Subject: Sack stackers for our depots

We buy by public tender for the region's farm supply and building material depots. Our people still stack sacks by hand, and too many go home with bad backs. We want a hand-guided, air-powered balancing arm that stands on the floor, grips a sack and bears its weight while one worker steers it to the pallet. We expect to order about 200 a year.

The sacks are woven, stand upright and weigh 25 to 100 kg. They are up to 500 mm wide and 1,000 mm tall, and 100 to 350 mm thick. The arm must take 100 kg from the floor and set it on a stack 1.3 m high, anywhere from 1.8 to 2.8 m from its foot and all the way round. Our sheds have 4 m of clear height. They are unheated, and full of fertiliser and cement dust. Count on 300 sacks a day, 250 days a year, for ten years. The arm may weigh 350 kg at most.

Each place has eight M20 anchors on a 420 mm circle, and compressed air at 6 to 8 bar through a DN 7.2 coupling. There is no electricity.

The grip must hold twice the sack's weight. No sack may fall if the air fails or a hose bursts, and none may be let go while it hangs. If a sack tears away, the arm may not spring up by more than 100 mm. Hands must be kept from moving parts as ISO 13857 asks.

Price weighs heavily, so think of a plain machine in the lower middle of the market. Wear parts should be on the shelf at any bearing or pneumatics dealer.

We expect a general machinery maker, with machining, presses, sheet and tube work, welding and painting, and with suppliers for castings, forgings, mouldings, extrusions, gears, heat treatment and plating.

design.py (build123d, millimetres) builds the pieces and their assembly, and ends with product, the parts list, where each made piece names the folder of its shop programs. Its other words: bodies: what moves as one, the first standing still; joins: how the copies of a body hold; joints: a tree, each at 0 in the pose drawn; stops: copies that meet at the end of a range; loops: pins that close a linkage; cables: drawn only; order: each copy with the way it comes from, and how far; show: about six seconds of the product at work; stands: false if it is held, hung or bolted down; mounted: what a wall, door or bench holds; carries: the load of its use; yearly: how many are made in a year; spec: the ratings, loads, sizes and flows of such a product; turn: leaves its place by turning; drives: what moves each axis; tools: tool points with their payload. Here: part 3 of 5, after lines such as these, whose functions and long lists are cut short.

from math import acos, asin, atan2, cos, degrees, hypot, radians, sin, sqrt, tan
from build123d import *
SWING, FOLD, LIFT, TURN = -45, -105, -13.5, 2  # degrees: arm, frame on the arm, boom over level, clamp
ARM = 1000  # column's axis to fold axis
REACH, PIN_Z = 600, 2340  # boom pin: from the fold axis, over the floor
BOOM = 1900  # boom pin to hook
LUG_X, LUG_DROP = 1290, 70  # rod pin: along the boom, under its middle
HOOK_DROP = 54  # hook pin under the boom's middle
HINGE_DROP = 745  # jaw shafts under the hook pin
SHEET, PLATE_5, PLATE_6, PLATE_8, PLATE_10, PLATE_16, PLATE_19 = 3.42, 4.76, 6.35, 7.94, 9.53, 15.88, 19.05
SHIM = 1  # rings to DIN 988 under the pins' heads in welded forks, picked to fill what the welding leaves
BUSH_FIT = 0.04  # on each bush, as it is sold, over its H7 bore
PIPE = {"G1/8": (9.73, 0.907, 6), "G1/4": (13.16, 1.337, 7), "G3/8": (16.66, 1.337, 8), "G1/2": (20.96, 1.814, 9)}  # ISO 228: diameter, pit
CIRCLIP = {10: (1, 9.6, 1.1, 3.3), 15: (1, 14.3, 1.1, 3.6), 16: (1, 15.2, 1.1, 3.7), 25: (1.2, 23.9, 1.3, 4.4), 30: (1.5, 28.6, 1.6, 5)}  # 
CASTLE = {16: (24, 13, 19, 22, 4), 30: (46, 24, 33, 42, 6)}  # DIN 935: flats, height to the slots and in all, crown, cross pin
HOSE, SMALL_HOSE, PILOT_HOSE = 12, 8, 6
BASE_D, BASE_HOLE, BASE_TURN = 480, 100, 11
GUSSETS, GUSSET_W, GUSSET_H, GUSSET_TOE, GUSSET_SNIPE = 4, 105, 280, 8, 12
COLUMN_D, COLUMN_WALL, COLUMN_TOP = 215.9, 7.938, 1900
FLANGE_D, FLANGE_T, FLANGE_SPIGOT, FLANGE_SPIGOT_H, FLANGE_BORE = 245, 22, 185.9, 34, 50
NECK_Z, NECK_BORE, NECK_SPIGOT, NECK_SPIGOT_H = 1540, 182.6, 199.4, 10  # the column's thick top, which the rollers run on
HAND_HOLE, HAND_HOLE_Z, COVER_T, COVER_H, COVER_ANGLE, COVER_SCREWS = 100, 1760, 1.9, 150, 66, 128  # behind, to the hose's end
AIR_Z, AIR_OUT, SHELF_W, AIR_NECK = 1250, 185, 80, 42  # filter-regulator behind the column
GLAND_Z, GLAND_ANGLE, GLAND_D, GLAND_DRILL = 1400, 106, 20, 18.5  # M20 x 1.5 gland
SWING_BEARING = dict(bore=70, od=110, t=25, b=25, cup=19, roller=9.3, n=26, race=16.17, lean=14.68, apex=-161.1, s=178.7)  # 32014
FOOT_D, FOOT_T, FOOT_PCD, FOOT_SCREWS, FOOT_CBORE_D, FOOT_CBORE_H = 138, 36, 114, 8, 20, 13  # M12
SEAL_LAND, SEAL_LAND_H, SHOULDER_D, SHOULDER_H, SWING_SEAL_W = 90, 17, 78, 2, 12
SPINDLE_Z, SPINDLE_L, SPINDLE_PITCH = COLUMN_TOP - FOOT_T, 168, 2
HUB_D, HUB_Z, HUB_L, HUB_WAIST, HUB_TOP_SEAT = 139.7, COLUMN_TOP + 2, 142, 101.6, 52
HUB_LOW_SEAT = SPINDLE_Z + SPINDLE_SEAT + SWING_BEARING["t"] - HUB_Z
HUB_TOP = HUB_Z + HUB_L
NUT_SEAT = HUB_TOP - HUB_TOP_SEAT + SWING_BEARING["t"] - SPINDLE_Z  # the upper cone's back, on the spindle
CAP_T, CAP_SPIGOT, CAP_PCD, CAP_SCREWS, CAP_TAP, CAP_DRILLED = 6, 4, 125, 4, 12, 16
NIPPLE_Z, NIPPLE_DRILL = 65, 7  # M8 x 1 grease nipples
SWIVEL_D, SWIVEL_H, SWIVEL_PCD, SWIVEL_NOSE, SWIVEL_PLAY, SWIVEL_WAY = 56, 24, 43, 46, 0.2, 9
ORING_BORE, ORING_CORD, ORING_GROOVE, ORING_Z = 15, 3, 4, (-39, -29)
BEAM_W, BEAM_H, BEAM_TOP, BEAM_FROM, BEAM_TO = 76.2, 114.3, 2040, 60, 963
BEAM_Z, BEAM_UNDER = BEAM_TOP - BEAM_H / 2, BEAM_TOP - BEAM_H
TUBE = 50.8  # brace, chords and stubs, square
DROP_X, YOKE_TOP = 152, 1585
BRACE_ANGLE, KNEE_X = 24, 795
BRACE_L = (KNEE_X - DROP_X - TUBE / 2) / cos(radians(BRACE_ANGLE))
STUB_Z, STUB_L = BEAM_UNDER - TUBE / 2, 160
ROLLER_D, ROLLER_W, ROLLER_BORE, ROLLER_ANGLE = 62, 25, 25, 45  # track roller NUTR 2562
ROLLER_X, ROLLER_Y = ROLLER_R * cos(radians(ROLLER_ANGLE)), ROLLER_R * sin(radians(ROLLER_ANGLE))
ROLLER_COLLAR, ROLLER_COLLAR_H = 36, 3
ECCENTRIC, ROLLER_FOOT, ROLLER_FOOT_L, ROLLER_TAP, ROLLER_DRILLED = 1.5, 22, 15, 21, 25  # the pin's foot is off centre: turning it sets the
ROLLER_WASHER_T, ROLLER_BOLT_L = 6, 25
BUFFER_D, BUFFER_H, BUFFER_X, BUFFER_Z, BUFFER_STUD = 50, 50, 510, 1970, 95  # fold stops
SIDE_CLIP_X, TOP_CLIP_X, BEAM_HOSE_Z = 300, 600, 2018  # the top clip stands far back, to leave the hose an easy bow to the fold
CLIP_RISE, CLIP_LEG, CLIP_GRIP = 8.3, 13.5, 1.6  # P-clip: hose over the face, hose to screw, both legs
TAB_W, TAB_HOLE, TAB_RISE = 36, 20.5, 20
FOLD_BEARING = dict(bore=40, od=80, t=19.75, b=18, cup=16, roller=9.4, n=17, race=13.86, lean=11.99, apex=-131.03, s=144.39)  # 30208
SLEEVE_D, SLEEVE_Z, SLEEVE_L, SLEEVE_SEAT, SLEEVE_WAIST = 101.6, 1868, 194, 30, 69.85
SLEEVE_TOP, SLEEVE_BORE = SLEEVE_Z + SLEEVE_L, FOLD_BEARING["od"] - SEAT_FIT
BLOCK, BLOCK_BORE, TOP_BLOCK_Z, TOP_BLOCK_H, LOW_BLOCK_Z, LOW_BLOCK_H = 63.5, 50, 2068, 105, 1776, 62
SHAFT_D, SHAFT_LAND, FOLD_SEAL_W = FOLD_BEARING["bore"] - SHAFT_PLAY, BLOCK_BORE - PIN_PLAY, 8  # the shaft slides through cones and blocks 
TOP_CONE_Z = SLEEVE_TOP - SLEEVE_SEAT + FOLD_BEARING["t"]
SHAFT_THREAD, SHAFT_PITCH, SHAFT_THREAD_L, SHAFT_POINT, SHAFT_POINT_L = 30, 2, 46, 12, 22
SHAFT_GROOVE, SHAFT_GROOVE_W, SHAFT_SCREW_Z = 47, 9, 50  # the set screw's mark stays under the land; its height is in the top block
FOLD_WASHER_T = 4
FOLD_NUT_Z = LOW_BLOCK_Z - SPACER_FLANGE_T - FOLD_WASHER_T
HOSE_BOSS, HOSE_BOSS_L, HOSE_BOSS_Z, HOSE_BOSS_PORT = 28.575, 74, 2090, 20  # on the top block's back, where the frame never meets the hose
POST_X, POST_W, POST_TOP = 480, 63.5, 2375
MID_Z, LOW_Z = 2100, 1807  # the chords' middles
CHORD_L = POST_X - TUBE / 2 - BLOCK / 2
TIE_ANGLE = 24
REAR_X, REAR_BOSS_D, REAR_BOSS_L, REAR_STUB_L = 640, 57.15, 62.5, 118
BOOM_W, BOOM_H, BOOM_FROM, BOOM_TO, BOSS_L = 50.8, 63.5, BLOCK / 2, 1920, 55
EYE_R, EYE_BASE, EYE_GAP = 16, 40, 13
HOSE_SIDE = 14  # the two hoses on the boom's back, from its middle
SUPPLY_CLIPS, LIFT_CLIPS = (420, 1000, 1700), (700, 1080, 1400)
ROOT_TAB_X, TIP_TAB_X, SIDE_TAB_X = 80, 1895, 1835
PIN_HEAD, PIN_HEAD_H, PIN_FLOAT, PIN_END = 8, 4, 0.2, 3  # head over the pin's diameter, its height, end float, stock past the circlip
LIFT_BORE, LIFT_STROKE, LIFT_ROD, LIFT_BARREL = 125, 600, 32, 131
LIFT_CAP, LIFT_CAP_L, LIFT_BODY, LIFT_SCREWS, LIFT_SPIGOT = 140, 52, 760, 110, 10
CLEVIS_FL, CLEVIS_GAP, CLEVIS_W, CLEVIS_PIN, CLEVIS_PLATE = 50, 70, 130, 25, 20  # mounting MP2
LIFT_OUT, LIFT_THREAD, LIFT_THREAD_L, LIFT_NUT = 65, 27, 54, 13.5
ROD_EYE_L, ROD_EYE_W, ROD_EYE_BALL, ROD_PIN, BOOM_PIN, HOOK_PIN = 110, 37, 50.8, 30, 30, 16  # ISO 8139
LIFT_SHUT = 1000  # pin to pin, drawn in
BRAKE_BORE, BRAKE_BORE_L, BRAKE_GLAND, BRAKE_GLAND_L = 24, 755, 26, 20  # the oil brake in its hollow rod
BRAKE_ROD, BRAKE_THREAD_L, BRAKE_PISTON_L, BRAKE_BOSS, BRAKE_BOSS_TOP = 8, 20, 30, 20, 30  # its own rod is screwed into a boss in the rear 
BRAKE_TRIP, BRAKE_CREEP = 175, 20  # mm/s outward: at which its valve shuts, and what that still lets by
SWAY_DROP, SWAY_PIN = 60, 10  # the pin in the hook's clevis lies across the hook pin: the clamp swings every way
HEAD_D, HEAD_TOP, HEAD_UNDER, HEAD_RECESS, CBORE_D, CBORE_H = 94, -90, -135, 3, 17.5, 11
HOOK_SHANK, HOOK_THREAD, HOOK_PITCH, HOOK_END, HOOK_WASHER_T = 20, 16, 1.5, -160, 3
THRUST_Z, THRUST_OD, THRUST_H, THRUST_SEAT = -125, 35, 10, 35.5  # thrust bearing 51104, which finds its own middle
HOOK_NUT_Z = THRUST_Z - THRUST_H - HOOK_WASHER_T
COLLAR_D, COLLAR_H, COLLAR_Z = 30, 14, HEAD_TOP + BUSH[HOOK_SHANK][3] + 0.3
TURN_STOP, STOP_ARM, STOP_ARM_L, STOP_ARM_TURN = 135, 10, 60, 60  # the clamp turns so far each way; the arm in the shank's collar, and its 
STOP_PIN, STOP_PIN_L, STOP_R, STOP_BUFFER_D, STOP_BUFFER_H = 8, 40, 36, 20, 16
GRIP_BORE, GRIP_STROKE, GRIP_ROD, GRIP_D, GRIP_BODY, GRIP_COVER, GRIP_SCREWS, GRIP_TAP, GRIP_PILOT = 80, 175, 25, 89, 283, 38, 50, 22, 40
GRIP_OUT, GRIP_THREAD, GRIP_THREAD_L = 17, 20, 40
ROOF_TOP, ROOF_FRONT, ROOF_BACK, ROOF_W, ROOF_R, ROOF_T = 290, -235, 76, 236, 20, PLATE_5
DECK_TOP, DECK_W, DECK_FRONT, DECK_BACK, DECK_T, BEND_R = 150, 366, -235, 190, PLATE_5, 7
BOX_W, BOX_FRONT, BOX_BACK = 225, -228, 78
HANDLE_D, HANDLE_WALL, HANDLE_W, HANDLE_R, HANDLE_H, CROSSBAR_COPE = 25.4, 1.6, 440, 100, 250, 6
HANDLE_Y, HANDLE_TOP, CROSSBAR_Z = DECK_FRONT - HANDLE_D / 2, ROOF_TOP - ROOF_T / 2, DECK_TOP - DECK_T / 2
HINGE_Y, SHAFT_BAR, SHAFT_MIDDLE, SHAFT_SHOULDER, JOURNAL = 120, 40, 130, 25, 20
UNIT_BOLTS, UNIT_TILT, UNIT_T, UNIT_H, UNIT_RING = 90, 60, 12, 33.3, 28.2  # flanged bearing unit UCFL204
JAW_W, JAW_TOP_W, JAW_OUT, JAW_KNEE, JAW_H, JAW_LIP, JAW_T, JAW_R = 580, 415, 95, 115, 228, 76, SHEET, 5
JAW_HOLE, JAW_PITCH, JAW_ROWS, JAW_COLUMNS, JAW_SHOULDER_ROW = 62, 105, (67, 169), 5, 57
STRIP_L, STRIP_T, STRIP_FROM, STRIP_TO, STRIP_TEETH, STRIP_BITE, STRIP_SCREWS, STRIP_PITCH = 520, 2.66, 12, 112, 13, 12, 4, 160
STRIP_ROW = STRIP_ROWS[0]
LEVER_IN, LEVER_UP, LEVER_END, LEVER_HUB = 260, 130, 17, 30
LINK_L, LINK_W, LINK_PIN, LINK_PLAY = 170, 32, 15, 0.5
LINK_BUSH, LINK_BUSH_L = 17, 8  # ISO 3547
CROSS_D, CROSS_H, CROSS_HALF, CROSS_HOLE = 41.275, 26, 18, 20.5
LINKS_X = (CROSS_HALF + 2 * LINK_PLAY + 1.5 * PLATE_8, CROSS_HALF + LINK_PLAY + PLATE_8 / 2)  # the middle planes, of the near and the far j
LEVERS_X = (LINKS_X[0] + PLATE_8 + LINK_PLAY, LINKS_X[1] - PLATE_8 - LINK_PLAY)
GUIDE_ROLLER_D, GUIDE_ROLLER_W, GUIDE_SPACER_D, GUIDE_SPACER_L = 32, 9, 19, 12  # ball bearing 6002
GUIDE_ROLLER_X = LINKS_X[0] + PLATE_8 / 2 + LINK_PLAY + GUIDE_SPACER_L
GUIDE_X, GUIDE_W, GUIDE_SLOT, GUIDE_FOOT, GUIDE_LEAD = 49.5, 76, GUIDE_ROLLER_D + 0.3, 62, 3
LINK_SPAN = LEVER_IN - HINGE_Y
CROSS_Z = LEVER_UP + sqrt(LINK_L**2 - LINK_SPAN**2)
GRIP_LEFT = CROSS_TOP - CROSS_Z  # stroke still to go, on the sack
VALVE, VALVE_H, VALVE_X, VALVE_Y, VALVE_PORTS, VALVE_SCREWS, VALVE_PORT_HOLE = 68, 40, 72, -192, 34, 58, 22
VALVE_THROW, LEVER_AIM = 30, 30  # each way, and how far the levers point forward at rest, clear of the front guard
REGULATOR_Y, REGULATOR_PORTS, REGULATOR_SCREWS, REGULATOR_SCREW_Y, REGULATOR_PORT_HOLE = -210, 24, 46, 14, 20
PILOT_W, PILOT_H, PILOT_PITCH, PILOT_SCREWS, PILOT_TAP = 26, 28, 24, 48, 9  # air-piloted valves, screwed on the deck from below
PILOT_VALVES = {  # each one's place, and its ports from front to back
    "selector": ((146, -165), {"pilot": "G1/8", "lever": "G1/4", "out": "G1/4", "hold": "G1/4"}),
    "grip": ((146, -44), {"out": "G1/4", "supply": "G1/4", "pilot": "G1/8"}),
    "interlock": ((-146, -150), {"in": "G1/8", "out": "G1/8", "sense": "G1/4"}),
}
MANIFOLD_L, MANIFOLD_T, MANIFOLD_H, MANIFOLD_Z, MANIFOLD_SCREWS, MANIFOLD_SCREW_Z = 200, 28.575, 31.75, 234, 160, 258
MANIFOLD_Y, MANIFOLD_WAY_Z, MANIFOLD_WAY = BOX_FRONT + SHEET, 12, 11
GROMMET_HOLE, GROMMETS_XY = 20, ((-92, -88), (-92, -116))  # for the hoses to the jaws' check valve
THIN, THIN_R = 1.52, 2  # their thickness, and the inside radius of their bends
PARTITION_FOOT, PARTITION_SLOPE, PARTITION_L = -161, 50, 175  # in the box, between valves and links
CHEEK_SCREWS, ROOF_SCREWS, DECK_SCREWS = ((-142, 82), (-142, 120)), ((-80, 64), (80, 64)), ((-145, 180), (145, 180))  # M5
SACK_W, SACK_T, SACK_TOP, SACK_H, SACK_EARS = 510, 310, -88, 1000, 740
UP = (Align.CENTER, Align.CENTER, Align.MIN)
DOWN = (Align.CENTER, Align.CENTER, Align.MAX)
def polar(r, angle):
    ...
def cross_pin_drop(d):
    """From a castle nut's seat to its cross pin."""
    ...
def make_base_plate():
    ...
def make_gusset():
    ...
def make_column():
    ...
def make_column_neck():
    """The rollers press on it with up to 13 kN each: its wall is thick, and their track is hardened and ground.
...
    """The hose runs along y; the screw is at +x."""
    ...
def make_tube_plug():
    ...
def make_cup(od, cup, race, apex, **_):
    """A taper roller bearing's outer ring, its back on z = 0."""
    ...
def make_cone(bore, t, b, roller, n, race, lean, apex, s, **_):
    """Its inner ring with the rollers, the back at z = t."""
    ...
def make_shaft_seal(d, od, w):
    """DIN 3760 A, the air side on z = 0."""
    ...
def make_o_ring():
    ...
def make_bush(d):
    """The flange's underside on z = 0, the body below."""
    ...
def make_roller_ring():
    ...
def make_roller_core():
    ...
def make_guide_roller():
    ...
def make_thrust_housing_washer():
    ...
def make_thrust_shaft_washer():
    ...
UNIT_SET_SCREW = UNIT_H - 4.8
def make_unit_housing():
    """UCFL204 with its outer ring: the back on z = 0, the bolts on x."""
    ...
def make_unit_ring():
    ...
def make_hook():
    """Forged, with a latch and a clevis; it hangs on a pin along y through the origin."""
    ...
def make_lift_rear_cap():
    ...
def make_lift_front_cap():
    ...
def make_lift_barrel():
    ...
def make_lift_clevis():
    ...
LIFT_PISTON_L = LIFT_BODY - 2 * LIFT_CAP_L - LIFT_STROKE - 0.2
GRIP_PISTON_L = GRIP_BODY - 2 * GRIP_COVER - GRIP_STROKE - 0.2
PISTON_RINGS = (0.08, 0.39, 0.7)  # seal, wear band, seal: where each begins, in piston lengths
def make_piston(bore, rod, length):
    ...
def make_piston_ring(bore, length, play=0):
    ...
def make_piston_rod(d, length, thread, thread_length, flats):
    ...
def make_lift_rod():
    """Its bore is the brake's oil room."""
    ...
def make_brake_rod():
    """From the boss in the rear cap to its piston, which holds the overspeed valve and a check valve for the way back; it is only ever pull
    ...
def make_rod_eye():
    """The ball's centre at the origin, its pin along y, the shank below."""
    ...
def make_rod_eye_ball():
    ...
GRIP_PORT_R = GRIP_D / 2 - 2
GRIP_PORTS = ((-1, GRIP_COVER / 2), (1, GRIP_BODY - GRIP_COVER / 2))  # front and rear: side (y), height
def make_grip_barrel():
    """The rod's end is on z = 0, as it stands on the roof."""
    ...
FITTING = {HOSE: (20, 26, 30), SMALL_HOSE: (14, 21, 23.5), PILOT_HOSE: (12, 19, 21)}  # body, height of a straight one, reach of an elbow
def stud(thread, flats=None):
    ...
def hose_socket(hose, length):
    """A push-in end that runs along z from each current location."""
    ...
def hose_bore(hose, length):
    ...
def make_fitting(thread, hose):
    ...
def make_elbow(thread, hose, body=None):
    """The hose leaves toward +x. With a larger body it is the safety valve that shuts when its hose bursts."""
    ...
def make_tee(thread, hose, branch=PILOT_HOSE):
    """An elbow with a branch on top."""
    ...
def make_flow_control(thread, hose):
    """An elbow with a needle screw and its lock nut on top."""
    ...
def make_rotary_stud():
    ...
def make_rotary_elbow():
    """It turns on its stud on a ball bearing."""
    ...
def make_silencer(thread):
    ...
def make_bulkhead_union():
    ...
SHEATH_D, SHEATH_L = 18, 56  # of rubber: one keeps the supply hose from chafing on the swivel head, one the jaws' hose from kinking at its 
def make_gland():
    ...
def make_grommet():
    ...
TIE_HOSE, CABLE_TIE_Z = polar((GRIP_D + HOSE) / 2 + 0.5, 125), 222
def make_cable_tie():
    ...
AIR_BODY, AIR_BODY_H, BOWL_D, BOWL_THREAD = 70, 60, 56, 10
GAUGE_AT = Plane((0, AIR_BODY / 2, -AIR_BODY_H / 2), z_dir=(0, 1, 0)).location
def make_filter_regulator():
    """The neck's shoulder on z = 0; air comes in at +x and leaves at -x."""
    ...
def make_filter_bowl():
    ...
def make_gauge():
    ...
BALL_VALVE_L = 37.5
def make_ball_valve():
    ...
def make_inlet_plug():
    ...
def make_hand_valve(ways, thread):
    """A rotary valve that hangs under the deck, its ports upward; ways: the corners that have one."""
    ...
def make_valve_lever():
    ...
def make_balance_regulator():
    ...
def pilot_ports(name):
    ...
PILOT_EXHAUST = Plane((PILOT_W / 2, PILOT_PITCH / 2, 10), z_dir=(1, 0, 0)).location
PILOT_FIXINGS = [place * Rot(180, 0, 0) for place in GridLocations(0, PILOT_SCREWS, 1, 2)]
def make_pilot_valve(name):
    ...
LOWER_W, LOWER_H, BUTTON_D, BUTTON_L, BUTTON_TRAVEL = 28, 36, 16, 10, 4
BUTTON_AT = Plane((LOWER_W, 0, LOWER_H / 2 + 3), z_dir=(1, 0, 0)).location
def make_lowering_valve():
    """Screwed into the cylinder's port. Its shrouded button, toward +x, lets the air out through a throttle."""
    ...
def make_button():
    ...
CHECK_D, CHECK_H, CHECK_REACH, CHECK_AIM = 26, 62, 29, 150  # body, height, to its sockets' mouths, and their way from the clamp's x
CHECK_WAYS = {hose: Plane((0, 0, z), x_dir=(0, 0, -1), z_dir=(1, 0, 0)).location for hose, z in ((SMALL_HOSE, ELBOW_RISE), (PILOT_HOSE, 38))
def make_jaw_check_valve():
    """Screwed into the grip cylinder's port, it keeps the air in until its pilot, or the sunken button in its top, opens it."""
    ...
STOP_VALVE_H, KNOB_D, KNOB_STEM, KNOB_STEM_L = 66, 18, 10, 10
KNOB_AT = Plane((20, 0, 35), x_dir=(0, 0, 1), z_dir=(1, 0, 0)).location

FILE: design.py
def make_stop_valve():
    """The supply hose ends in it. A quarter turn of its knob, behind the handle's top."""
    with BuildPart() as valve:
        add(stud("G1/4", FITTING[HOSE][0] + 0.2))
        hose_socket(HOSE, STOP_VALVE_H)
        with Locations(KNOB_AT):
            Cylinder(KNOB_D / 2, KNOB_AT.position.X, align=DOWN)
            Cylinder(KNOB_STEM / 2 + 0.05, KNOB_STEM_L + 0.4, align=DOWN, mode=Mode.SUBTRACT)
        hose_bore(HOSE, STOP_VALVE_H)
        Hole(0.35 * HOSE)
    return valve.part


def make_stop_knob():
    with BuildPart() as knob:
        with Locations((0, 0, 0.2)):
            Cylinder(KNOB_STEM / 2, KNOB_STEM_L + 0.4, align=DOWN)
            Cylinder(KNOB_D / 2, 4, align=UP)
        with BuildSketch(Plane.XY.offset(0.2)):
            SlotOverall(26, 6)
        extrude(amount=14)
    return knob.part


def make_sack():
    waist, bite = 2 * (HINGE_Y + JAW_OUT - STRIP_TO), SACK_TOP - JAW_FOOT
    neck = (waist + 4) / SACK_T
    rows = [(0, 1.02, 0.12), (30, 1.02, 0.55), (90, 1, 0.9), (170, 1, 0.95), (bite - 45, 1, 0.9), (bite - 12, 0.99, neck), (bite + 18, 0.99, neck), (350, 0.99, 0.98), (500, 1, 1), (700, 1.01, 1), (880, 1.02, 0.98), (940, 1.04, 0.85)]
    rows += [(SACK_H - 28, 0.85 * SACK_EARS / SACK_W, 0.6), (SACK_H, SACK_EARS / SACK_W, 0.3)]
    with BuildPart() as sack:
        for depth, wide, thick in rows:
            with BuildSketch(Plane.XY.offset(SACK_TOP - depth)):
                RectangleRounded(wide * SACK_W, thick * SACK_T, 0.45 * thick * SACK_T)
        loft(ruled=True)
        with Locations((0, 0, INNER_FOOT.Y + STRIP_T / 2)), GridLocations(0, waist + SACK_T, 1, 2):
            Box(SACK_EARS, SACK_T, STRIP_T + 1, mode=Mode.SUBTRACT)  # where the strips bite
    return sack.part


# ================================================================ where the links stand
FLIP, STAND = Rot(180, 0, 0), Rot(90, 0, 0)  # upside down; a plate set on its edge, its thickness toward -y
ACROSS = Plane.YZ.location  # a plate in the plane that the jaws swing in


def facing(point, normal, x_dir=None):
    return Plane(point, x_dir=x_dir, z_dir=normal).location


ARM_AT = Rot(0, 0, SWING)
FOLD_AT = ARM_AT * Pos(ARM, 0, 0)
FRAME_AT = FOLD_AT * Rot(0, 0, FOLD)
BOOM_AT = FRAME_AT * Pos(REACH, 0, PIN_Z) * Rot(0, -LIFT, 0)
ROD_AT = BOOM_AT * Pos(LUG_X, 0, -LUG_DROP)
REAR_AT = FRAME_AT * Pos(REAR_X, 0, LOW_Z)
LIFT_SPAN = (REAR_AT.inverse() * ROD_AT).position
LIFT_DRAWN = LIFT_SPAN.length - LIFT_SHUT  # how far the rod stands out
CYLINDER_AT = REAR_AT * Rot(0, degrees(atan2(LIFT_SPAN.X, LIFT_SPAN.Z)), 0)
LIFT_PISTON_AT = CYLINDER_AT * Pos(0, 0, CLEVIS_FL + LIFT_CAP_L + 0.1 + LIFT_DRAWN)
LIFT_ROD_L = LIFT_BODY - LIFT_CAP_L + LIFT_OUT - 0.1
ROD_EYE_AT = CYLINDER_AT * Pos(0, 0, LIFT_SPAN.length)
HOOK_AT = BOOM_AT * Pos(BOOM, 0, -HOOK_DROP) * Rot(0, LIFT, 0)
SWIVEL_AT = Pos(HOOK_AT.position) * Rot(0, 0, TURN)
CLAMP_AT = SWIVEL_AT * Pos(0, 0, -HINGE_DROP)
SIDES = [CLAMP_AT * Rot(0, 0, 180), CLAMP_AT]  # the near and the far half of the clamp
JAWS_AT = [side * Pos(0, HINGE_Y, 0) for side in SIDES]
GRIP_AT = CLAMP_AT * Pos(0, 0, ROOF_TOP)
GRIP_PISTON_TOP = GRIP_BODY - GRIP_COVER - 0.1 - GRIP_LEFT
GRIP_PISTON_AT = GRIP_AT * Pos(0, 0, GRIP_PISTON_TOP) * FLIP
GRIP_ROD_L = GRIP_PISTON_TOP + GRIP_OUT + GRIP_LEFT
CROSS_AT = CLAMP_AT * Pos(0, 0, CROSS_Z)
JOURNALS_AT = [CROSS_AT * facing((0, 0, 0), (s, 0, 0), (0, 1, 0)) for s in (-1, 1)]
GUIDE_ROLLERS_AT = [place * Pos(0, 0, GUIDE_ROLLER_X) for place in JOURNALS_AT]
SWAY_PIN_AT = HOOK_AT * Pos(0, 0, -SWAY_DROP) * Rot(0, 0, 90)
STOPS_AT = [SWIVEL_AT * Pos(x, y, HEAD_TOP) for x, y in STOP_PINS_XY]

BASE_AT = Rot(0, 0, BASE_TURN)
AIR_AT = Pos(0, AIR_OUT, AIR_Z)
INLET_AT = AIR_AT * facing((AIR_BODY / 2, 0, -AIR_BODY_H / 2), (1, 0, 0), (0, 0, -1))
OUTLET_AT = AIR_AT * facing((-AIR_BODY / 2, 0, -AIR_BODY_H / 2), (-1, 0, 0), (0, 0, 1))
GLAND_AT = Rot(0, 0, GLAND_ANGLE) * facing((COLUMN_D / 2, 0, GLAND_Z), (1, 0, 0), (0, 0, 1))
SPINDLE_AT = Pos(0, 0, SPINDLE_Z)
SWING_BEARINGS_AT = [ARM_AT * Pos(0, 0, HUB_Z + HUB_LOW_SEAT) * FLIP, ARM_AT * Pos(0, 0, HUB_TOP - HUB_TOP_SEAT)]
FOLD_BEARINGS_AT = [FOLD_AT * Pos(0, 0, SLEEVE_Z + SLEEVE_SEAT) * FLIP, FOLD_AT * Pos(0, 0, SLEEVE_TOP - SLEEVE_SEAT)]
AIR_SWIVEL_AT = ARM_AT * Pos(0, 0, HUB_TOP + CAP_T)
SPINDLE_PORTS = [SPINDLE_AT * FLIP, AIR_SWIVEL_AT * Pos(0, 0, SWIVEL_H)]
ROLLERS_AT = [ARM_AT * Pos(ROLLER_X, s * ROLLER_Y, YOKE_TOP) * Rot(0, 0, s * (ROLLER_ANGLE - 90)) for s in (-1, 1)]
UNDER_YOKE = [place * Pos(ECCENTRIC, 0, -PLATE_16) * FLIP for place in ROLLERS_AT]
NIPPLES_AT = [ARM_AT * facing((0, HUB_D / 2, HUB_Z + NIPPLE_Z), (0, 1, 0)), FOLD_AT * facing((0, SLEEVE_D / 2, SLEEVE_Z + NIPPLE_Z), (0, 1, 0))]
BUFFERS_AT = [ARM_AT * facing((BUFFER_X, s * BEAM_W / 2, BUFFER_Z), (0, s, 0)) for s in (-1, 1)]
TIE_Z = POST_TOP - TUBE / 2 / cos(radians(TIE_ANGLE)) - CHORD_L * tan(radians(TIE_ANGLE))

TABS_AT = [
    BOOM_AT * facing((ROOT_TAB_X, 0, BOOM_H / 2 + TAB_RISE), (1, 0, 0), (0, 1, 0)),
    BOOM_AT * facing((SIDE_TAB_X, -BOOM_W / 2 - TAB_RISE, 0), (0, 0, 1), (-1, 0, 0)),
    BOOM_AT * facing((TIP_TAB_X, 0, BOOM_H / 2 + TAB_RISE), (1, 0, 0), (0, 1, 0)),
]
HOSE_BOSS_AT = FRAME_AT * Pos(-BLOCK / 2, 0, HOSE_BOSS_Z) * Rot(0, 0, 180)
ROTARY_AT, BOSS_END_AT = (HOSE_BOSS_AT * place for place in HOSE_BOSS_PORTS)
ROTARY_ELBOW_AT = ROTARY_AT * Rot(0, 0, 15)  # as its hose turns it
FOLD_NUT_PIN_AT = FRAME_AT * Pos(0, 0, FOLD_NUT_Z - cross_pin_drop(SHAFT_THREAD)) * ACROSS
CLIPS_AT = [ARM_AT * facing((SIDE_CLIP_X, BEAM_W / 2, BEAM_HOSE_Z), (0, 1, 0), (0, 0, -1)), ARM_AT * Pos(TOP_CLIP_X, 0, BEAM_TOP) * Rot(0, 0, -90)]
CLIPS_AT += [BOOM_AT * Pos(x, HOSE_SIDE, BOOM_H / 2) * Rot(0, 0, -90) for x in SUPPLY_CLIPS]
CLIPS_AT += [BOOM_AT * Pos(x, -HOSE_SIDE, BOOM_H / 2) * Rot(0, 0, 90) for x in LIFT_CLIPS]


def pin_at(place, name):
    """A hinge pin along the y of its place, the head on the side of +y."""
    return place * Pos(0, GRIPS[name][1] - FORKS[name] / 2, 0) * STAND


def clip_at(place, name):
    return pin_at(place, name) * Pos(0, 0, GRIPS[name][1] + PIN_FLOAT + 0.05)


def on_both_sides(place, width):
    """Two places a width apart along y, each looking outward."""
    return [place * Rot(0, 0, turn) * Pos(0, -width / 2, 0) * STAND for turn in (0, 180)]


BOOM_PIN_AT, HOOK_PIN_AT = FRAME_AT * Pos(REACH, 0, PIN_Z), BOOM_AT * Pos(BOOM, 0, -HOOK_DROP)
LEVER_PINS_AT = [jaw * Pos(0, -LEVER_IN, LEVER_UP) * Rot(0, 0, 90) for jaw in JAWS_AT]
LINK_AT = ACROSS * Pos(0, CROSS_Z) * Rot(0, 0, 180 + degrees(acos(LINK_SPAN / LINK_L))) * Pos(LINK_L / 2, 0, 0)
LINKS_AT = [side * Pos(s * x, 0, 0) * LINK_AT for side, x in zip(SIDES, LINKS_X) for s in (-1, 1)]
UNITS_AT = [jaw * facing((s * (DECK_W / 2 - DECK_T), 0, 0), (-s, 0, 0), (0, *polar(1, UNIT_TILT))) for jaw in JAWS_AT for s in (-1, 1)]
UNIT_BOLTS_AT = [unit * Pos(s * UNIT_BOLTS / 2, 0, 0) for unit in UNITS_AT for s in (-1, 1)]
STRIP_BOLTS_AT = [jaw * Pos(0, JAW_OUT - STRIP_ROW, JAW_FOOT) * hole for jaw in JAWS_AT for hole in GridLocations(STRIP_PITCH, 0, STRIP_SCREWS, 1)]
UNDER_DECK = CLAMP_AT * Pos(0, 0, DECK_TOP - DECK_T)
LIFT_VALVE_AT, JAW_VALVE_AT = (UNDER_DECK * Pos(s * VALVE_X, VALVE_Y, 0) for s in (-1, 1))
REGULATOR_AT = UNDER_DECK * Pos(0, REGULATOR_Y, 0)
LIFT_WAYS = {"supply": (1, -1), "lift": (-1, 1), "exhaust": (1, 1)}  # the corner of each port
JAW_WAYS = {"supply": (-1, -1), "exhaust": (-1, 1), "shut": (1, -1), "open": (1, 1)}
LIFT_PORT = {name: LIFT_VALVE_AT * Pos(x * VALVE_PORTS / 2, y * VALVE_PORTS / 2) for name, (x, y) in LIFT_WAYS.items()}
JAW_PORT = {name: JAW_VALVE_AT * Pos(x * VALVE_PORTS / 2, y * VALVE_PORTS / 2) for name, (x, y) in JAW_WAYS.items()}
REGULATOR_IN, REGULATOR_OUT = (REGULATOR_AT * Pos(s * REGULATOR_PORTS / 2, 0) for s in (-1, 1))
MANIFOLD_AT = CLAMP_AT * Pos(0, MANIFOLD_Y, MANIFOLD_Z)
STOP_VALVE_AT = MANIFOLD_AT * MANIFOLD_INLET
LIFT_FEED_AT, PILOT_FEED_AT, GRIP_FEED_AT = (MANIFOLD_AT * place for place in MANIFOLD_OUTLETS)
PILOTS_AT = {name: CLAMP_AT * Pos(x, y, DECK_TOP) for name, ((x, y), _) in PILOT_VALVES.items()}
SELECTOR_PORT, GRIP_PORT, INTERLOCK_PORT = ({way: at * place for way, place in pilot_ports(name).items()} for name, at in PILOTS_AT.items())
SMALL_FITTINGS_AT = [REGULATOR_IN, REGULATOR_OUT, LIFT_PORT["lift"], GRIP_FEED_AT, SELECTOR_PORT["hold"], GRIP_PORT["out"], GRIP_PORT["supply"]]
PILOT_FITTINGS_AT = [JAW_PORT["supply"], JAW_PORT["shut"], JAW_PORT["open"], INTERLOCK_PORT["in"], SELECTOR_PORT["pilot"]]
LIFT_TEE_AT, PILOT_TEE_AT, OPEN_TEE_AT = INTERLOCK_PORT["sense"] * Rot(0, 0, 90), INTERLOCK_PORT["out"], GRIP_PORT["pilot"] * Rot(0, 0, 90)
SHUT_TEE_AT, SHUT_THROTTLE_AT = SELECTOR_PORT["out"] * Rot(0, 0, 180), SELECTOR_PORT["lever"] * Rot(0, 0, 200)
CHECK_X, CHECK_Z = polar(1, CHECK_AIM)
JAW_CHECK_AT, OPEN_THROTTLE_AT = (GRIP_AT * facing((0, side * GRIP_PORT_R, z), (0, side, 0), aim) for (side, z), aim in zip(GRIP_PORTS, ((CHECK_X, 0, CHECK_Z), (0, 0, -1))))
RELEASE_AT = JAW_CHECK_AT * Pos(0, 0, CHECK_H)
BRAKE_AT = CYLINDER_AT * Pos(0, 0, CLEVIS_FL + BRAKE_BOSS_TOP)
LIFT_PORT_Z = LIFT_CAP_L / 2 - 2
LOWER_AT = CYLINDER_AT * facing((0, LIFT_CAP / 2, CLEVIS_FL + LIFT_PORT_Z), (0, 1, 0), (1, 0, 0))
SAFETY_AT = LOWER_AT * Pos(0, 0, LOWER_H) * Rot(0, 0, 180)
BREATHER_AT = CYLINDER_AT * facing((0, LIFT_CAP / 2, CLEVIS_FL + LIFT_BODY - LIFT_PORT_Z), (0, 1, 0))
SAFETY_BODY = 30
GROMMETS_AT = [CLAMP_AT * Pos(x, y, ROOF_TOP - ROOF_T) for x, y in GROMMETS_XY]
CHEEK_SCREWS_AT = [CLAMP_AT * facing((s * DECK_W / 2, y, z), (s, 0, 0)) for s in (-1, 1) for y, z in CHEEK_SCREWS]
HOOD_SCREWS_AT = [CLAMP_AT * Pos(x, y, z + THIN) for z, row in ((ROOF_TOP, ROOF_SCREWS), (DECK_TOP, DECK_SCREWS)) for x, y in row]
BEND_GUARD_AT = JAW_CHECK_AT * CHECK_WAYS[SMALL_HOSE] * Pos(0, 0, CHECK_D / 2 + 1)
SHEATH_AT = CLAMP_AT * facing((-28, -76, 635), (-1, -0.3, -2))
CABLE_TIE_AT = GRIP_AT * Pos(0, 0, CABLE_TIE_Z)

if __name__ == "__main__":
    gusset, chord, end_cap, head_cheek, hose_tab = make_gusset(), make_chord(), make_end_cap(), make_head_cheek(), make_hose_tab()
    rod_lug, rod_spacer, tip_eye, roller_pin = make_rod_lug(), make_rod_spacer(), make_tip_eye(), make_roller_pin()
    jaw, jaw_rib, jaw_lever, jaw_shaft, grip_strip = make_jaw(), make_jaw_rib(), make_jaw_lever(), make_jaw_shaft(), make_grip_strip()
    link, link_bush, pin_shim = make_link(), make_ring(LINK_PIN, LINK_BUSH + BUSH_FIT, LINK_BUSH_L), make_ring(BOOM_PIN + 0.1, 42, SHIM)
    swing_cup, swing_cone, fold_cup, fold_cone = make_cup(**SWING_BEARING), make_cone(**SWING_BEARING), make_cup(**FOLD_BEARING), make_cone(**FOLD_BEARING)
    fold_seal = make_shaft_seal(BLOCK_BORE, FOLD_BEARING["od"], FOLD_SEAL_W)
    circlip = {d: make_circlip(d) for d in CIRCLIP}
    screw_m10, screw_m5, clip_screw = make_cap_screw(10, 20), make_cap_screw(5, 55), make_button_screw(4, 6)
    small_fitting, pilot_fitting, lever = make_fitting("G1/4", SMALL_HOSE), make_fitting("G1/8", PILOT_HOSE), make_valve_lever()
    assembly = Compound(children=[
        BASE_AT * make_base_plate(),  # Base plate-1
        *[BASE_AT * place * Pos(0, PLATE_10 / 2, PLATE_19) * STAND * gusset for place in PolarLocations(COLUMN_D / 2, GUSSETS)],  # Gusset
        Pos(0, 0, PLATE_19) * make_column(),  # Column-1
        Pos(0, 0, NECK_Z) * make_column_neck(),  # Column neck-1
        Pos(0, 0, HAND_HOLE_Z) * Rot(0, 0, 90 - COVER_ANGLE / 2) * make_hand_hole_cover(),  # Hand hole cover-1
        *[facing((0, COLUMN_D / 2 + COVER_T, HAND_HOLE_Z + s * COVER_SCREWS / 2), (0, 1, 0)) * make_button_screw(6, 10) for s in (-1, 1)],  # Cover screw
        Pos(0, 0, COLUMN_TOP - FLANGE_T) * make_head_flange(),  # Head flange-1
        Pos(0, 0, AIR_Z) * make_air_shelf(),  # Air shelf-1
        AIR_AT * make_filter_regulator(),  # Filter-regulator-1
        AIR_AT * Pos(0, 0, BOWL_THREAD - AIR_BODY_H) * make_filter_bowl(),  # Filter bowl-1
        AIR_AT * GAUGE_AT * make_gauge(),  # Gauge-1
        AIR_AT * Pos(0, 0, PLATE_5) * make_nut(AIR_NECK, 50, 7),  # Panel nut-1
        INLET_AT * make_ball_valve(),  # Shut-off valve-1
        INLET_AT * Pos(0, 0, BALL_VALVE_L) * make_inlet_plug(),  # Inlet plug-1
        OUTLET_AT * make_elbow("G1/2", HOSE),  # Supply elbow-1
        GLAND_AT * make_gland(),  # Gland-1
        SPINDLE_AT * make_spindle(),  # Spindle-1
        *[SPINDLE_AT * place * Pos(0, 0, FOOT_T - FOOT_CBORE_H) * make_cap_screw(12, 40) for place in PolarLocations(FOOT_PCD / 2, FOOT_SCREWS)],  # Spindle screw
        *[place * swing_cup for place in SWING_BEARINGS_AT],  # Swing bearing cup
        *[place * swing_cone for place in SWING_BEARINGS_AT],  # Swing bearing cone
        Pos(0, 0, HUB_Z + SWING_SEAL_W) * FLIP * make_shaft_seal(SEAL_LAND, SWING_BEARING["od"], SWING_SEAL_W),  # Swing seal-1
        SPINDLE_AT * Pos(0, 0, NUT_SEAT) * make_tab_washer(),  # Tab washer-1
        SPINDLE_AT * Pos(0, 0, NUT_SEAT + TAB_WASHER_T) * make_locknut(),  # Spindle nut-1
        ARM_AT * Pos(0, 0, HUB_Z) * make_hub(),  # Hub-1
        ARM_AT * Pos(0, 0, BEAM_Z) * make_beam(),  # Beam-1
        ARM_AT * Pos(DROP_X, 0, BEAM_UNDER) * Rot(0, 90, 0) * make_drop_tube(),  # Drop tube-1
        ARM_AT * Pos(KNEE_X, 0, STUB_Z) * Rot(0, -BRACE_ANGLE, 0) * Pos(-BRACE_L, 0, 0) * make_brace(),  # Brace-1
        ARM_AT * Pos(KNEE_X, 0, STUB_Z) * make_knee_stub(),  # Knee stub-1
        FOLD_AT * Pos(0, 0, SLEEVE_Z) * make_fold_sleeve(),  # Fold sleeve-1
        ARM_AT * Pos(0, 0, YOKE_TOP - PLATE_16) * make_roller_yoke(),  # Roller yoke-1
        *[place * roller_pin for place in ROLLERS_AT],  # Roller pin
        *[place * make_ring(13, 30, ROLLER_WASHER_T) for place in UNDER_YOKE],  # Roller washer
        *[place * Pos(0, 0, ROLLER_WASHER_T) * make_flange_bolt() for place in UNDER_YOKE],  # Roller bolt
        *[place * Pos(0, 0, ROLLER_COLLAR_H) * make_roller_core() for place in ROLLERS_AT],  # Roller core
        *[place * Pos(0, 0, ROLLER_COLLAR_H) * make_roller_ring() for place in ROLLERS_AT],  # Roller
        *[place * Pos(0, 0, ROLLER_COLLAR_H + ROLLER_W + PIN_FLOAT + 0.05) * circlip[ROLLER_BORE] for place in ROLLERS_AT],  # Roller circlip
        ARM_AT * Pos(0, 0, HUB_TOP) * make_hub_cap(),  # Hub cap-1
        *[AIR_SWIVEL_AT * place * make_cap_screw(6, 16) for place in PolarLocations(CAP_PCD / 2, CAP_SCREWS, 180 / CAP_SCREWS)],  # Cap screw
        AIR_SWIVEL_AT * make_air_swivel(),  # Air swivel-1
        *[AIR_SWIVEL_AT * Pos(0, 0, z) * make_o_ring() for z in ORING_Z],  # O-ring
        *[AIR_SWIVEL_AT * place * Pos(0, 0, SWIVEL_H) * make_cap_screw(5, 35) for place in PolarLocations(SWIVEL_PCD / 2, 2)],  # Swivel screw
        *[place * make_fitting("G3/8", HOSE) for place in SPINDLE_PORTS],  # Spindle fitting
        *[place * make_grease_nipple() for place in NIPPLES_AT],  # Grease nipple
        BUFFERS_AT[1] * Pos(0, 0, (BUFFER_STUD - BEAM_W) / 2) * shank(10, BUFFER_STUD),  # Buffer stud-1
        *[place * make_buffer_plate() for place in BUFFERS_AT],  # Buffer plate
        *[place * make_buffer() for place in BUFFERS_AT],  # Buffer
        *[place * fold_cup for place in FOLD_BEARINGS_AT],  # Fold bearing cup
        *[place * fold_cone for place in FOLD_BEARINGS_AT],  # Fold bearing cone
        FOLD_AT * Pos(0, 0, SLEEVE_Z) * fold_seal,  # Fold seal-1
        FOLD_AT * Pos(0, 0, SLEEVE_TOP - FOLD_SEAL_W) * fold_seal,  # Fold seal-2
        FRAME_AT * Pos(0, 0, LOW_BLOCK_Z) * make_low_spacer(),  # Low spacer-1
        FRAME_AT * Pos(0, 0, TOP_CONE_Z) * make_fold_shaft(),  # Fold shaft-1
        FRAME_AT * Pos(0, 0, FOLD_NUT_Z) * make_ring(SHAFT_THREAD + 1, 56, FOLD_WASHER_T),  # Fold washer-1
        FRAME_AT * Pos(0, 0, FOLD_NUT_Z) * FLIP * make_castle_nut(SHAFT_THREAD),  # Fold nut-1
        FOLD_NUT_PIN_AT * Pos(0, 0, 20) * make_spring_pin(CASTLE[SHAFT_THREAD][4], 40, 1.3),  # Fold nut pin-1
        FRAME_AT * Pos(0, 0, TOP_BLOCK_Z + SHAFT_SCREW_Z) * STAND * Pos(0, 0, SHAFT_GROOVE / 2 + 8) * make_set_screw(8, 8),  # Shaft screw-1
        HOSE_BOSS_AT * make_hose_boss(),  # Hose boss-1
        ROTARY_AT * make_rotary_stud(),  # Rotary stud-1
        ROTARY_ELBOW_AT * make_rotary_elbow(),  # Rotary elbow-1
        BOSS_END_AT * make_fitting("G3/8", HOSE),  # Boss fitting-1
        FRAME_AT * Pos(0, 0, TOP_BLOCK_Z) * make_top_block(),  # Top block-1
        FRAME_AT * Pos(0, 0, LOW_BLOCK_Z) * make_low_block(),  # Low block-1
        *[FRAME_AT * Pos(BLOCK / 2, 0, z) * chord for z in (LOW_Z, MID_Z)],  # Chord
        FRAME_AT * Pos(BLOCK / 2, 0, TIE_Z) * Rot(0, -TIE_ANGLE, 0) * make_tie(),  # Tie-1
        FRAME_AT * Pos(POST_X, 0, LOW_BLOCK_Z) * Rot(0, -90, 0) * make_post(),  # Post-1
        FRAME_AT * Pos(POST_X, 0, LOW_BLOCK_Z - SHEET) * end_cap,  # End cap-1
        FRAME_AT * Pos(POST_X, 0, POST_TOP) * end_cap,  # End cap-2
        BOOM_AT * Pos(BOOM_TO, 0, 0) * ACROSS * end_cap,  # End cap-3
        *[BOOM_PIN_AT * Pos(0, y, 0) * STAND * head_cheek for y in (-POST_W / 2, POST_W / 2 + PLATE_10)],  # Head cheek
        FRAME_AT * Pos(POST_X + TUBE / 2, 0, LOW_Z) * make_rear_stub(),  # Rear stub-1
        REAR_AT * Pos(0, REAR_BOSS_L / 2, 0) * STAND * make_rear_boss(),  # Rear boss-1
        *[place * make_bush(CLEVIS_PIN) for place in on_both_sides(REAR_AT, REAR_BOSS_L)],  # Rear bush
        BOOM_AT * make_boom(),  # Boom-1
        BOOM_AT * Pos(0, BOSS_L / 2, 0) * STAND * make_boom_boss(),  # Boom boss-1
        *[place * make_bush(BOOM_PIN) for place in on_both_sides(BOOM_AT, BOSS_L)],  # Boom bush
        *[place * rod_lug for place in on_both_sides(ROD_AT, BOOM_W)],  # Rod lug
        *[place * FLIP * rod_spacer for place in on_both_sides(ROD_AT, BOOM_W)],  # Rod spacer
        *[place * tip_eye for place in on_both_sides(HOOK_PIN_AT, EYE_GAP)],  # Tip eye
        pin_at(BOOM_PIN_AT, "boom") * make_boom_pin(),  # Boom pin-1
        pin_at(BOOM_PIN_AT, "boom") * pin_shim,  # Pin shim-1
        clip_at(BOOM_PIN_AT, "boom") * circlip[BOOM_PIN],  # Boom circlip-1
        pin_at(ROD_AT, "rod") * make_rod_pin(),  # Rod pin-1
        pin_at(ROD_AT, "rod") * pin_shim,  # Pin shim-2
        clip_at(ROD_AT, "rod") * circlip[ROD_PIN],  # Boom circlip-2
        pin_at(CYLINDER_AT, "rear") * make_rear_pin(),  # Rear pin-1
        clip_at(CYLINDER_AT, "rear") * circlip[CLEVIS_PIN],  # Rear circlip-1
        pin_at(HOOK_PIN_AT, "hook") * make_hook_pin(),  # Hook pin-1
        pin_at(HOOK_PIN_AT, "hook") * make_ring(HOOK_PIN + 0.1, 22, SHIM),  # Hook shim-1
        clip_at(HOOK_PIN_AT, "hook") * circlip[HOOK_PIN],  # Hook circlip-1
        *[place * hose_tab for place in TABS_AT],  # Hose tab
        *[place * make_bulkhead_union() for place in TABS_AT],  # Bulkhead union
        *[place * Pos(0, 0, SHEET) * make_nut(20, 24, 6) for place in TABS_AT],  # Union nut
        *[place * make_p_clip() for place in CLIPS_AT],  # Hose clip
        *[place * Pos(CLIP_LEG, 0, CLIP_GRIP) * clip_screw for place in CLIPS_AT],  # Clip screw
        CYLINDER_AT * make_lift_clevis(),  # Clevis-1
        *[CYLINDER_AT * Pos(0, 0, CLEVIS_FL - CLEVIS_PLATE / 2) * place * FLIP * make_cap_screw(12, 25) for place in GridLocations(LIFT_SCREWS, LIFT_SCREWS, 2, 2)],  # Clevis screw
        CYLINDER_AT * Pos(0, 0, CLEVIS_FL) * make_lift_rear_cap(),  # Lift rear cap-1
        CYLINDER_AT * Pos(0, 0, CLEVIS_FL + LIFT_CAP_L - LIFT_SPIGOT) * make_lift_barrel(),  # Lift barrel-1
        CYLINDER_AT * Pos(0, 0, CLEVIS_FL + LIFT_BODY) * Rot(0, 180, 0) * make_lift_front_cap(),  # Lift front cap-1
        CYLINDER_AT * Pos(0, 0, CLEVIS_FL + LIFT_BODY - 10) * make_ring(LIFT_ROD + 0.1, 38, 50),  # Lift rod bush-1
        LIFT_PISTON_AT * make_piston(LIFT_BORE, LIFT_ROD, LIFT_PISTON_L),  # Lift piston-1
        *[LIFT_PISTON_AT * Pos(0, 0, f * LIFT_PISTON_L) * make_piston_ring(LIFT_BORE, LIFT_PISTON_L) for f in PISTON_RINGS[::2]],  # Lift piston seal
        LIFT_PISTON_AT * Pos(0, 0, PISTON_RINGS[1] * LIFT_PISTON_L) * make_piston_ring(LIFT_BORE, LIFT_PISTON_L, 0.1),  # Lift wear band-1
        LIFT_PISTON_AT * make_lift_rod(),  # Lift rod-1
        LIFT_PISTON_AT * make_ring(BRAKE_ROD + 0.1, BRAKE_GLAND, BRAKE_GLAND_L),  # Brake gland-1
        BRAKE_AT * make_brake_rod(),  # Brake rod-1
        ROD_EYE_AT * Pos(0, 0, -ROD_EYE_L - LIFT_NUT) * make_nut(LIFT_THREAD, 41, LIFT_NUT),  # Lift rod nut-1
        ROD_EYE_AT * make_rod_eye(),  # Rod eye-1
        ROD_AT * make_rod_eye_ball(),  # Rod eye ball-1
        LOWER_AT * make_lowering_valve(),  # Lowering valve-1
        LOWER_AT * BUTTON_AT * make_button(),  # Lowering button-1
        SAFETY_AT * make_elbow("G1/2", HOSE, SAFETY_BODY),  # Hose-burst valve-1
        BREATHER_AT * make_silencer("G1/2"),  # Breather-1
        HOOK_AT * make_hook(),  # Hook-1
        pin_at(SWAY_PIN_AT, "sway") * make_sway_pin(),  # Sway pin-1
        clip_at(SWAY_PIN_AT, "sway") * circlip[SWAY_PIN],  # Sway circlip-1
        HOOK_AT * make_hook_shank(),  # Hook shank-1
        HOOK_AT * STOP_ARM_WAY * Pos(0, 0, -COLLAR_D / 2) * make_dowel(STOP_ARM, STOP_ARM_L),  # Stop arm-1
        HOOK_AT * Pos(0, 0, THRUST_Z - THRUST_H) * make_thrust_shaft_washer(),  # Thrust shaft washer-1
        SWIVEL_AT * Pos(0, 0, THRUST_Z - THRUST_H) * make_thrust_housing_washer(),  # Thrust housing washer-1

        HOOK_AT * Pos(0, 0, HOOK_NUT_Z) * make_ring(HOOK_THREAD + 1, 30, HOOK_WASHER_T),  # Hook washer-1
        HOOK_AT * Pos(0, 0, HOOK_NUT_Z) * FLIP * make_castle_nut(HOOK_THREAD),  # Hook nut-1
        HOOK_AT * HOOK_NUT_PIN * Pos(0, 0, 12) * make_spring_pin(CASTLE[HOOK_THREAD][4], 24, 0.75),  # Hook nut pin-1
        SWIVEL_AT * make_swivel_head(),  # Swivel head-1
        SWIVEL_AT * Pos(0, 0, HEAD_TOP) * make_bush(HOOK_SHANK),  # Swivel bush-1
        *[place * Pos(0, 0, STOP_BUFFER_H - STOP_PIN_L) * make_dowel(STOP_PIN, STOP_PIN_L) for place in STOPS_AT],  # Stop pin
        *[place * make_ring(STOP_PIN - 0.2, STOP_BUFFER_D, STOP_BUFFER_H) for place in STOPS_AT],  # Stop buffer
        GRIP_AT * Pos(0, 0, GRIP_BODY) * make_swivel_housing(),  # Swivel housing-1
        *[SWIVEL_AT * Pos(0, 0, HEAD_TOP - CBORE_H) * place * make_cap_screw(10, 90) for place in GridLocations(GRIP_SCREWS, GRIP_SCREWS, 2, 2)],  # Head screw
        GRIP_AT * make_grip_barrel(),  # Grip barrel-1
        GRIP_PISTON_AT * make_piston(GRIP_BORE, GRIP_ROD, GRIP_PISTON_L),  # Grip piston-1
        *[GRIP_PISTON_AT * Pos(0, 0, f * GRIP_PISTON_L) * make_piston_ring(GRIP_BORE, GRIP_PISTON_L) for f in PISTON_RINGS[::2]],  # Grip piston seal
        GRIP_PISTON_AT * Pos(0, 0, PISTON_RINGS[1] * GRIP_PISTON_L) * make_piston_ring(GRIP_BORE, GRIP_PISTON_L, 0.1),  # Grip wear band-1
        GRIP_PISTON_AT * make_piston_rod(GRIP_ROD, GRIP_ROD_L, GRIP_THREAD, GRIP_THREAD_L, 22),  # Grip rod-1
        *[GRIP_AT * Pos(0, 0, -ROOF_T) * place * FLIP * screw_m10 for place in GridLocations(GRIP_SCREWS, GRIP_SCREWS, 2, 2)],  # Roof screw
        JAW_CHECK_AT * make_jaw_check_valve(),  # Jaw check valve-1
        RELEASE_AT * make_button(),  # Release button-1
        BEND_GUARD_AT * make_ring(FITTING[SMALL_HOSE][0] - 0.5, SHEATH_D, SHEATH_L),  # Bend guard-1
        OPEN_THROTTLE_AT * make_flow_control("G3/8", SMALL_HOSE),  # Open throttle-1
        CLAMP_AT * make_clamp_frame(),  # Clamp frame-1
        CLAMP_AT * Pos(0, BOX_FRONT + SHEET, DECK_TOP) * STAND * make_box_front(),  # Box front-1
        *[CLAMP_AT * Pos(x, BOX_FRONT + SHEET, DECK_TOP) * ACROSS * make_box_side() for x in (-BOX_W / 2, BOX_W / 2 - SHEET)],  # Box side
        GRIP_AT * Pos(0, 0, -ROOF_T) * make_roof(),  # Roof-1
        *[side * Pos(GUIDE_X, 0, 0) * ACROSS * make_crosshead_guide() for side in SIDES],  # Crosshead guide
        CLAMP_AT * Pos(0, PARTITION_FOOT, DECK_TOP) * Rot(PARTITION_SLOPE, 0, 0) * make_box_partition(),  # Box partition-1
        CLAMP_AT * make_front_guard(),  # Front guard-1
        CLAMP_AT * make_rear_guard(),  # Rear guard-1
        *[place * make_button_screw(5, 12) for place in CHEEK_SCREWS_AT + HOOD_SCREWS_AT],  # Guard screw
        *[place * Pos(0, 0, -DECK_T - THIN) * FLIP * make_nut(5, 8, 4.7, 1.5) for place in CHEEK_SCREWS_AT],  # Guard nut
        CLAMP_AT * Pos(0, HANDLE_Y, HANDLE_TOP) * make_handle(),  # Handle-1
        CLAMP_AT * Pos(0, HANDLE_Y, CROSSBAR_Z) * make_crossbar(),  # Crossbar-1
        *[CLAMP_AT * Pos(s * HANDLE_W / 2, HANDLE_Y, HANDLE_TOP - HANDLE_H) * make_tube_plug() for s in (-1, 1)],  # Handle plug
        CROSS_AT * ACROSS * make_crosshead(),  # Crosshead-1
        CROSS_AT * Pos(0, 0, -CROSS_H / 2) * FLIP * make_nut(GRIP_THREAD, 30, 10),  # Crosshead nut-1
        *[place * Pos(0, 0, -PLATE_8 / 2) * link for place in LINKS_AT],  # Link
        *[place * Pos(s * LINK_L / 2, 0, -LINK_BUSH_L / 2) * link_bush for place in LINKS_AT for s in (-1, 1)],  # Link bush
        *[place * FLIP * make_ring(LINK_PIN, GUIDE_SPACER_D, GUIDE_SPACER_L) for place in GUIDE_ROLLERS_AT],  # Guide spacer
        *[place * make_ring(LINK_PIN, 20.4, GUIDE_ROLLER_W) for place in GUIDE_ROLLERS_AT],  # Guide roller core
        *[place * make_guide_roller() for place in GUIDE_ROLLERS_AT],  # Guide roller
        *[place * Pos(0, 0, GUIDE_ROLLER_W + PIN_FLOAT + 0.05) * circlip[LINK_PIN] for place in GUIDE_ROLLERS_AT],  # Guide circlip
        pin_at(LEVER_PINS_AT[0], "lever") * make_lever_pin(),  # Lever pin-1
        pin_at(LEVER_PINS_AT[1], "link") * make_link_pin(),  # Link pin-1
        *[clip_at(place, name) * circlip[LINK_PIN] for place, name in zip(LEVER_PINS_AT, ("lever", "link"))],  # Link circlip
        *[place * jaw for place in JAWS_AT],  # Jaw
        *[place * Pos((s * JAW_PITCH - PLATE_8) / 2, 0, 0) * ACROSS * jaw_rib for place in JAWS_AT for s in (-1, 1)],  # Jaw rib
        *[place * Pos(s * x - PLATE_8 / 2, 0, 0) * ACROSS * jaw_lever for place, x in zip(JAWS_AT, LEVERS_X) for s in (-1, 1)],  # Jaw lever
        *[place * ACROSS * jaw_shaft for place in JAWS_AT],  # Jaw shaft
        *[place * Pos(0, JAW_OUT, INNER_FOOT.Y) * Rot(0, 0, 180) * grip_strip for place in JAWS_AT],  # Grip strip
        *[place * Pos(0, 0, JAW_T + STRIP_T) * make_button_screw(8, 16) for place in STRIP_BOLTS_AT],  # Strip screw
        *[place * FLIP * make_nut(8, 13, 6.8, 2.4) for place in STRIP_BOLTS_AT],  # Strip nut
        *[place * make_unit_housing() for place in UNITS_AT],  # Jaw bearing housing
        *[place * make_unit_ring() for place in UNITS_AT],  # Jaw bearing ring
        *[place * facing((JOURNAL / 2 + 5, 0, UNIT_SET_SCREW), (1, 0, 0)) * make_set_screw(6, 5) for place in UNITS_AT],  # Set screw
        *[place * Pos(0, 0, -DECK_T) * FLIP * make_hex_bolt(10, 30) for place in UNIT_BOLTS_AT],  # Bearing bolt
        *[place * Pos(0, 0, UNIT_T) * make_nut(10, 16, 8.4, 3) for place in UNIT_BOLTS_AT],  # Bearing nut
        MANIFOLD_AT * make_manifold(),  # Manifold-1
        *[MANIFOLD_AT * place * make_set_screw(PIPE["G1/4"][0], 8) for place in MANIFOLD_ENDS],  # Manifold plug
        *[MANIFOLD_AT * place * Pos(0, 0, SHEET) * make_cap_screw(6, 12) for place in MANIFOLD_FIXINGS],  # Manifold screw
        LIFT_VALVE_AT * make_hand_valve(LIFT_WAYS.values(), "G1/4"),  # Lift valve-1
        LIFT_VALVE_AT * Rot(0, 0, LEVER_AIM - 90) * lever,  # Lift lever-1
        JAW_VALVE_AT * make_hand_valve(JAW_WAYS.values(), "G1/8"),  # Jaw valve-1
        JAW_VALVE_AT * Rot(0, 0, 90 - LEVER_AIM) * lever,  # Jaw valve lever-1
        REGULATOR_AT * make_balance_regulator(),  # Balance regulator-1
        *[UNDER_DECK * Pos(x, y, -VALVE_H) * FLIP * screw_m5 for x, y in VALVE_SCREWS_AT],  # Valve screw
        *[CLAMP_AT * Pos(x, y, DECK_TOP) * make_nut(5, 8, 4.7, 1.5) for x, y in VALVE_SCREWS_AT],  # Valve nut
        PILOTS_AT["selector"] * make_pilot_valve("selector"),  # Selector valve-1
        PILOTS_AT["grip"] * make_pilot_valve("grip"),  # Grip valve-1
        PILOTS_AT["interlock"] * make_pilot_valve("interlock"),  # Interlock valve-1
        *[UNDER_DECK * Pos(x, y, 0) * FLIP * make_cap_screw(5, 12) for x, y in PILOT_SCREWS_AT],  # Pilot valve screw
        STOP_VALVE_AT * make_stop_valve(),  # Stop valve-1
        STOP_VALVE_AT * KNOB_AT * make_stop_knob(),  # Stop knob-1
        LIFT_FEED_AT * small_fitting,  # Lift throttle-1
        LIFT_PORT["supply"] * small_fitting,  # Check valve-1
        PILOT_FEED_AT * make_fitting("G1/4", PILOT_HOSE),  # Pilot feed fitting-1
        SHUT_THROTTLE_AT * make_flow_control("G1/4", PILOT_HOSE),  # Shut throttle-1
        *[place * small_fitting for place in SMALL_FITTINGS_AT],  # Small fitting
        *[place * pilot_fitting for place in PILOT_FITTINGS_AT],  # Pilot fitting
        LIFT_TEE_AT * make_tee("G1/4", HOSE, SMALL_HOSE),  # Lift tee-1
        SHUT_TEE_AT * make_tee("G1/4", SMALL_HOSE),  # Grip tee-1
        OPEN_TEE_AT * make_tee("G1/8", SMALL_HOSE),  # Open tee-1
        PILOT_TEE_AT * make_tee("G1/8", PILOT_HOSE),  # Pilot tee-1
        *[place * make_silencer("G1/4") for place in (LIFT_PORT["exhaust"], PILOTS_AT["grip"] * PILOT_EXHAUST)],  # Silencer
        JAW_PORT["exhaust"] * make_silencer("G1/8"),  # Pilot silencer-1
        *[place * make_grommet() for place in GROMMETS_AT],  # Grommet
        SHEATH_AT * make_ring(HOSE - 0.5, SHEATH_D, SHEATH_L),  # Hose guard-1
        CABLE_TIE_AT * make_cable_tie(),  # Cable tie-1
        CLAMP_AT * make_sack(),  # Sack-1
    ])


# ================================================================ the product
BODY_AT = {"column": Pos(), "arm": ARM_AT, "frame": FRAME_AT, "boom": BOOM_AT, "lift barrel": CYLINDER_AT, "clamp": CLAMP_AT}


def point(place, x=0, y=0, z=0):
    return [round(v, 3) for v in (place * Pos(x, y, z)).position]


def way(place, x=0, y=0, z=0):
    return [round(v, 6) for v in (place * Pos(x, y, z)).position - place.position]


def copies(name, *numbers):
    return [f"{name}-{n}" for n in numbers]


def first(name, count):
    return copies(name, *range(1, count + 1))


def made(material, finish, *names):
    return {name: {"folder": name.lower().replace(" ", "_"), "material": material, "finish": finish} for name in names}


def bought(name, finish, material, grams, *threads):
    return {"bought": name, "finish": finish, "material": material, "grams": grams, **({"threads": list(threads)} if threads else {})}


def male(d, pitch, length, place=Pos()):
    return {"male": True, "d": d, "pitch": pitch, "from": point(place), "to": point(place, z=-length)}


def female(d, pitch, length, place=Pos()):
    return {**male(d, pitch, length, place), "male": False}


def port(thread, length, place):
    return female(*PIPE[thread][:2], length, place)


def valve_ports(ways, thread):
    return [port(thread, PIPE[thread][2] + 2, Pos(x * VALVE_PORTS / 2, y * VALVE_PORTS / 2)) for x, y in ways.values()]


def pilot_threads(name):
    ways = zip(PILOT_VALVES[name][1].values(), pilot_ports(name).values())
    return [port(thread, PIPE[thread][2] + 2, place) for thread, place in ways] + [female(5, 0.8, PILOT_TAP, place) for place in PILOT_FIXINGS]


RED, STEEL, ZINC, BLACK, BRASS, RUBBER = "#e8280c paint", "steel", "zinc steel", "black paint", "nickel", "black rubber"
ALUMINIUM, BLUE_HOSE, ORANGE_HOSE = "aluminium 6061-T6", "#2f55a8 plastic", "#e8935a plastic"
# The lift cylinder has the outside of a stock one, but its maker builds it to order: no catalogue cylinder of this bore has the oil brake.
LIFT_CYLINDER = f"hydro-pneumatic cylinder ISO 15552, 125 x 600, cushioned, 7333 N at 6 bar; the oil brake in its rod shuts at {BRAKE_TRIP} mm/s outward and creeps at {BRAKE_CREEP}"
GRIP_CYLINDER = "round air cylinder 80 x 175, cushioned, pulls 2721 N at 6 bar"
AIR_UNIT = "filter-regulator G1/2 with gauge, 0.5 to 8.5 bar"
SWING_NAME, FOLD_NAME = "taper roller bearing 32014, 70 x 110 x 25", "taper roller bearing 30208, 40 x 80 x 19.75"
ROLLER_NAME, THRUST_NAME = "track roller bearing NUTR 2562, 25 x 62 x 25", "axial ball bearing 51104, bore 20, outside 35, 10 high"
UNIT_NAME, EYE_NAME = "two-bolt flange bearing unit UCFL 204, bore 20", "female rod end ISO 8139, M27 x 2, bore 30"
LIFT_VALVE, JAW_VALVE = "rotary hand valve 3/3, G1/4, centre shut, spring-centred, 10 bar", "rotary hand valve 4/3, G1/8, centre vented, spring-centred, 10 bar"
JAW_CHECK = "pilot-operated check valve G3/8 with manual release, free from tube to thread, push-in for 8 mm tube and 6 mm pilot, 10 bar"
STOP_VALVE = "quarter-turn shut-off valve 3/2, venting, from a push-in end for 12 mm tube to a thread G1/4, 10 bar"
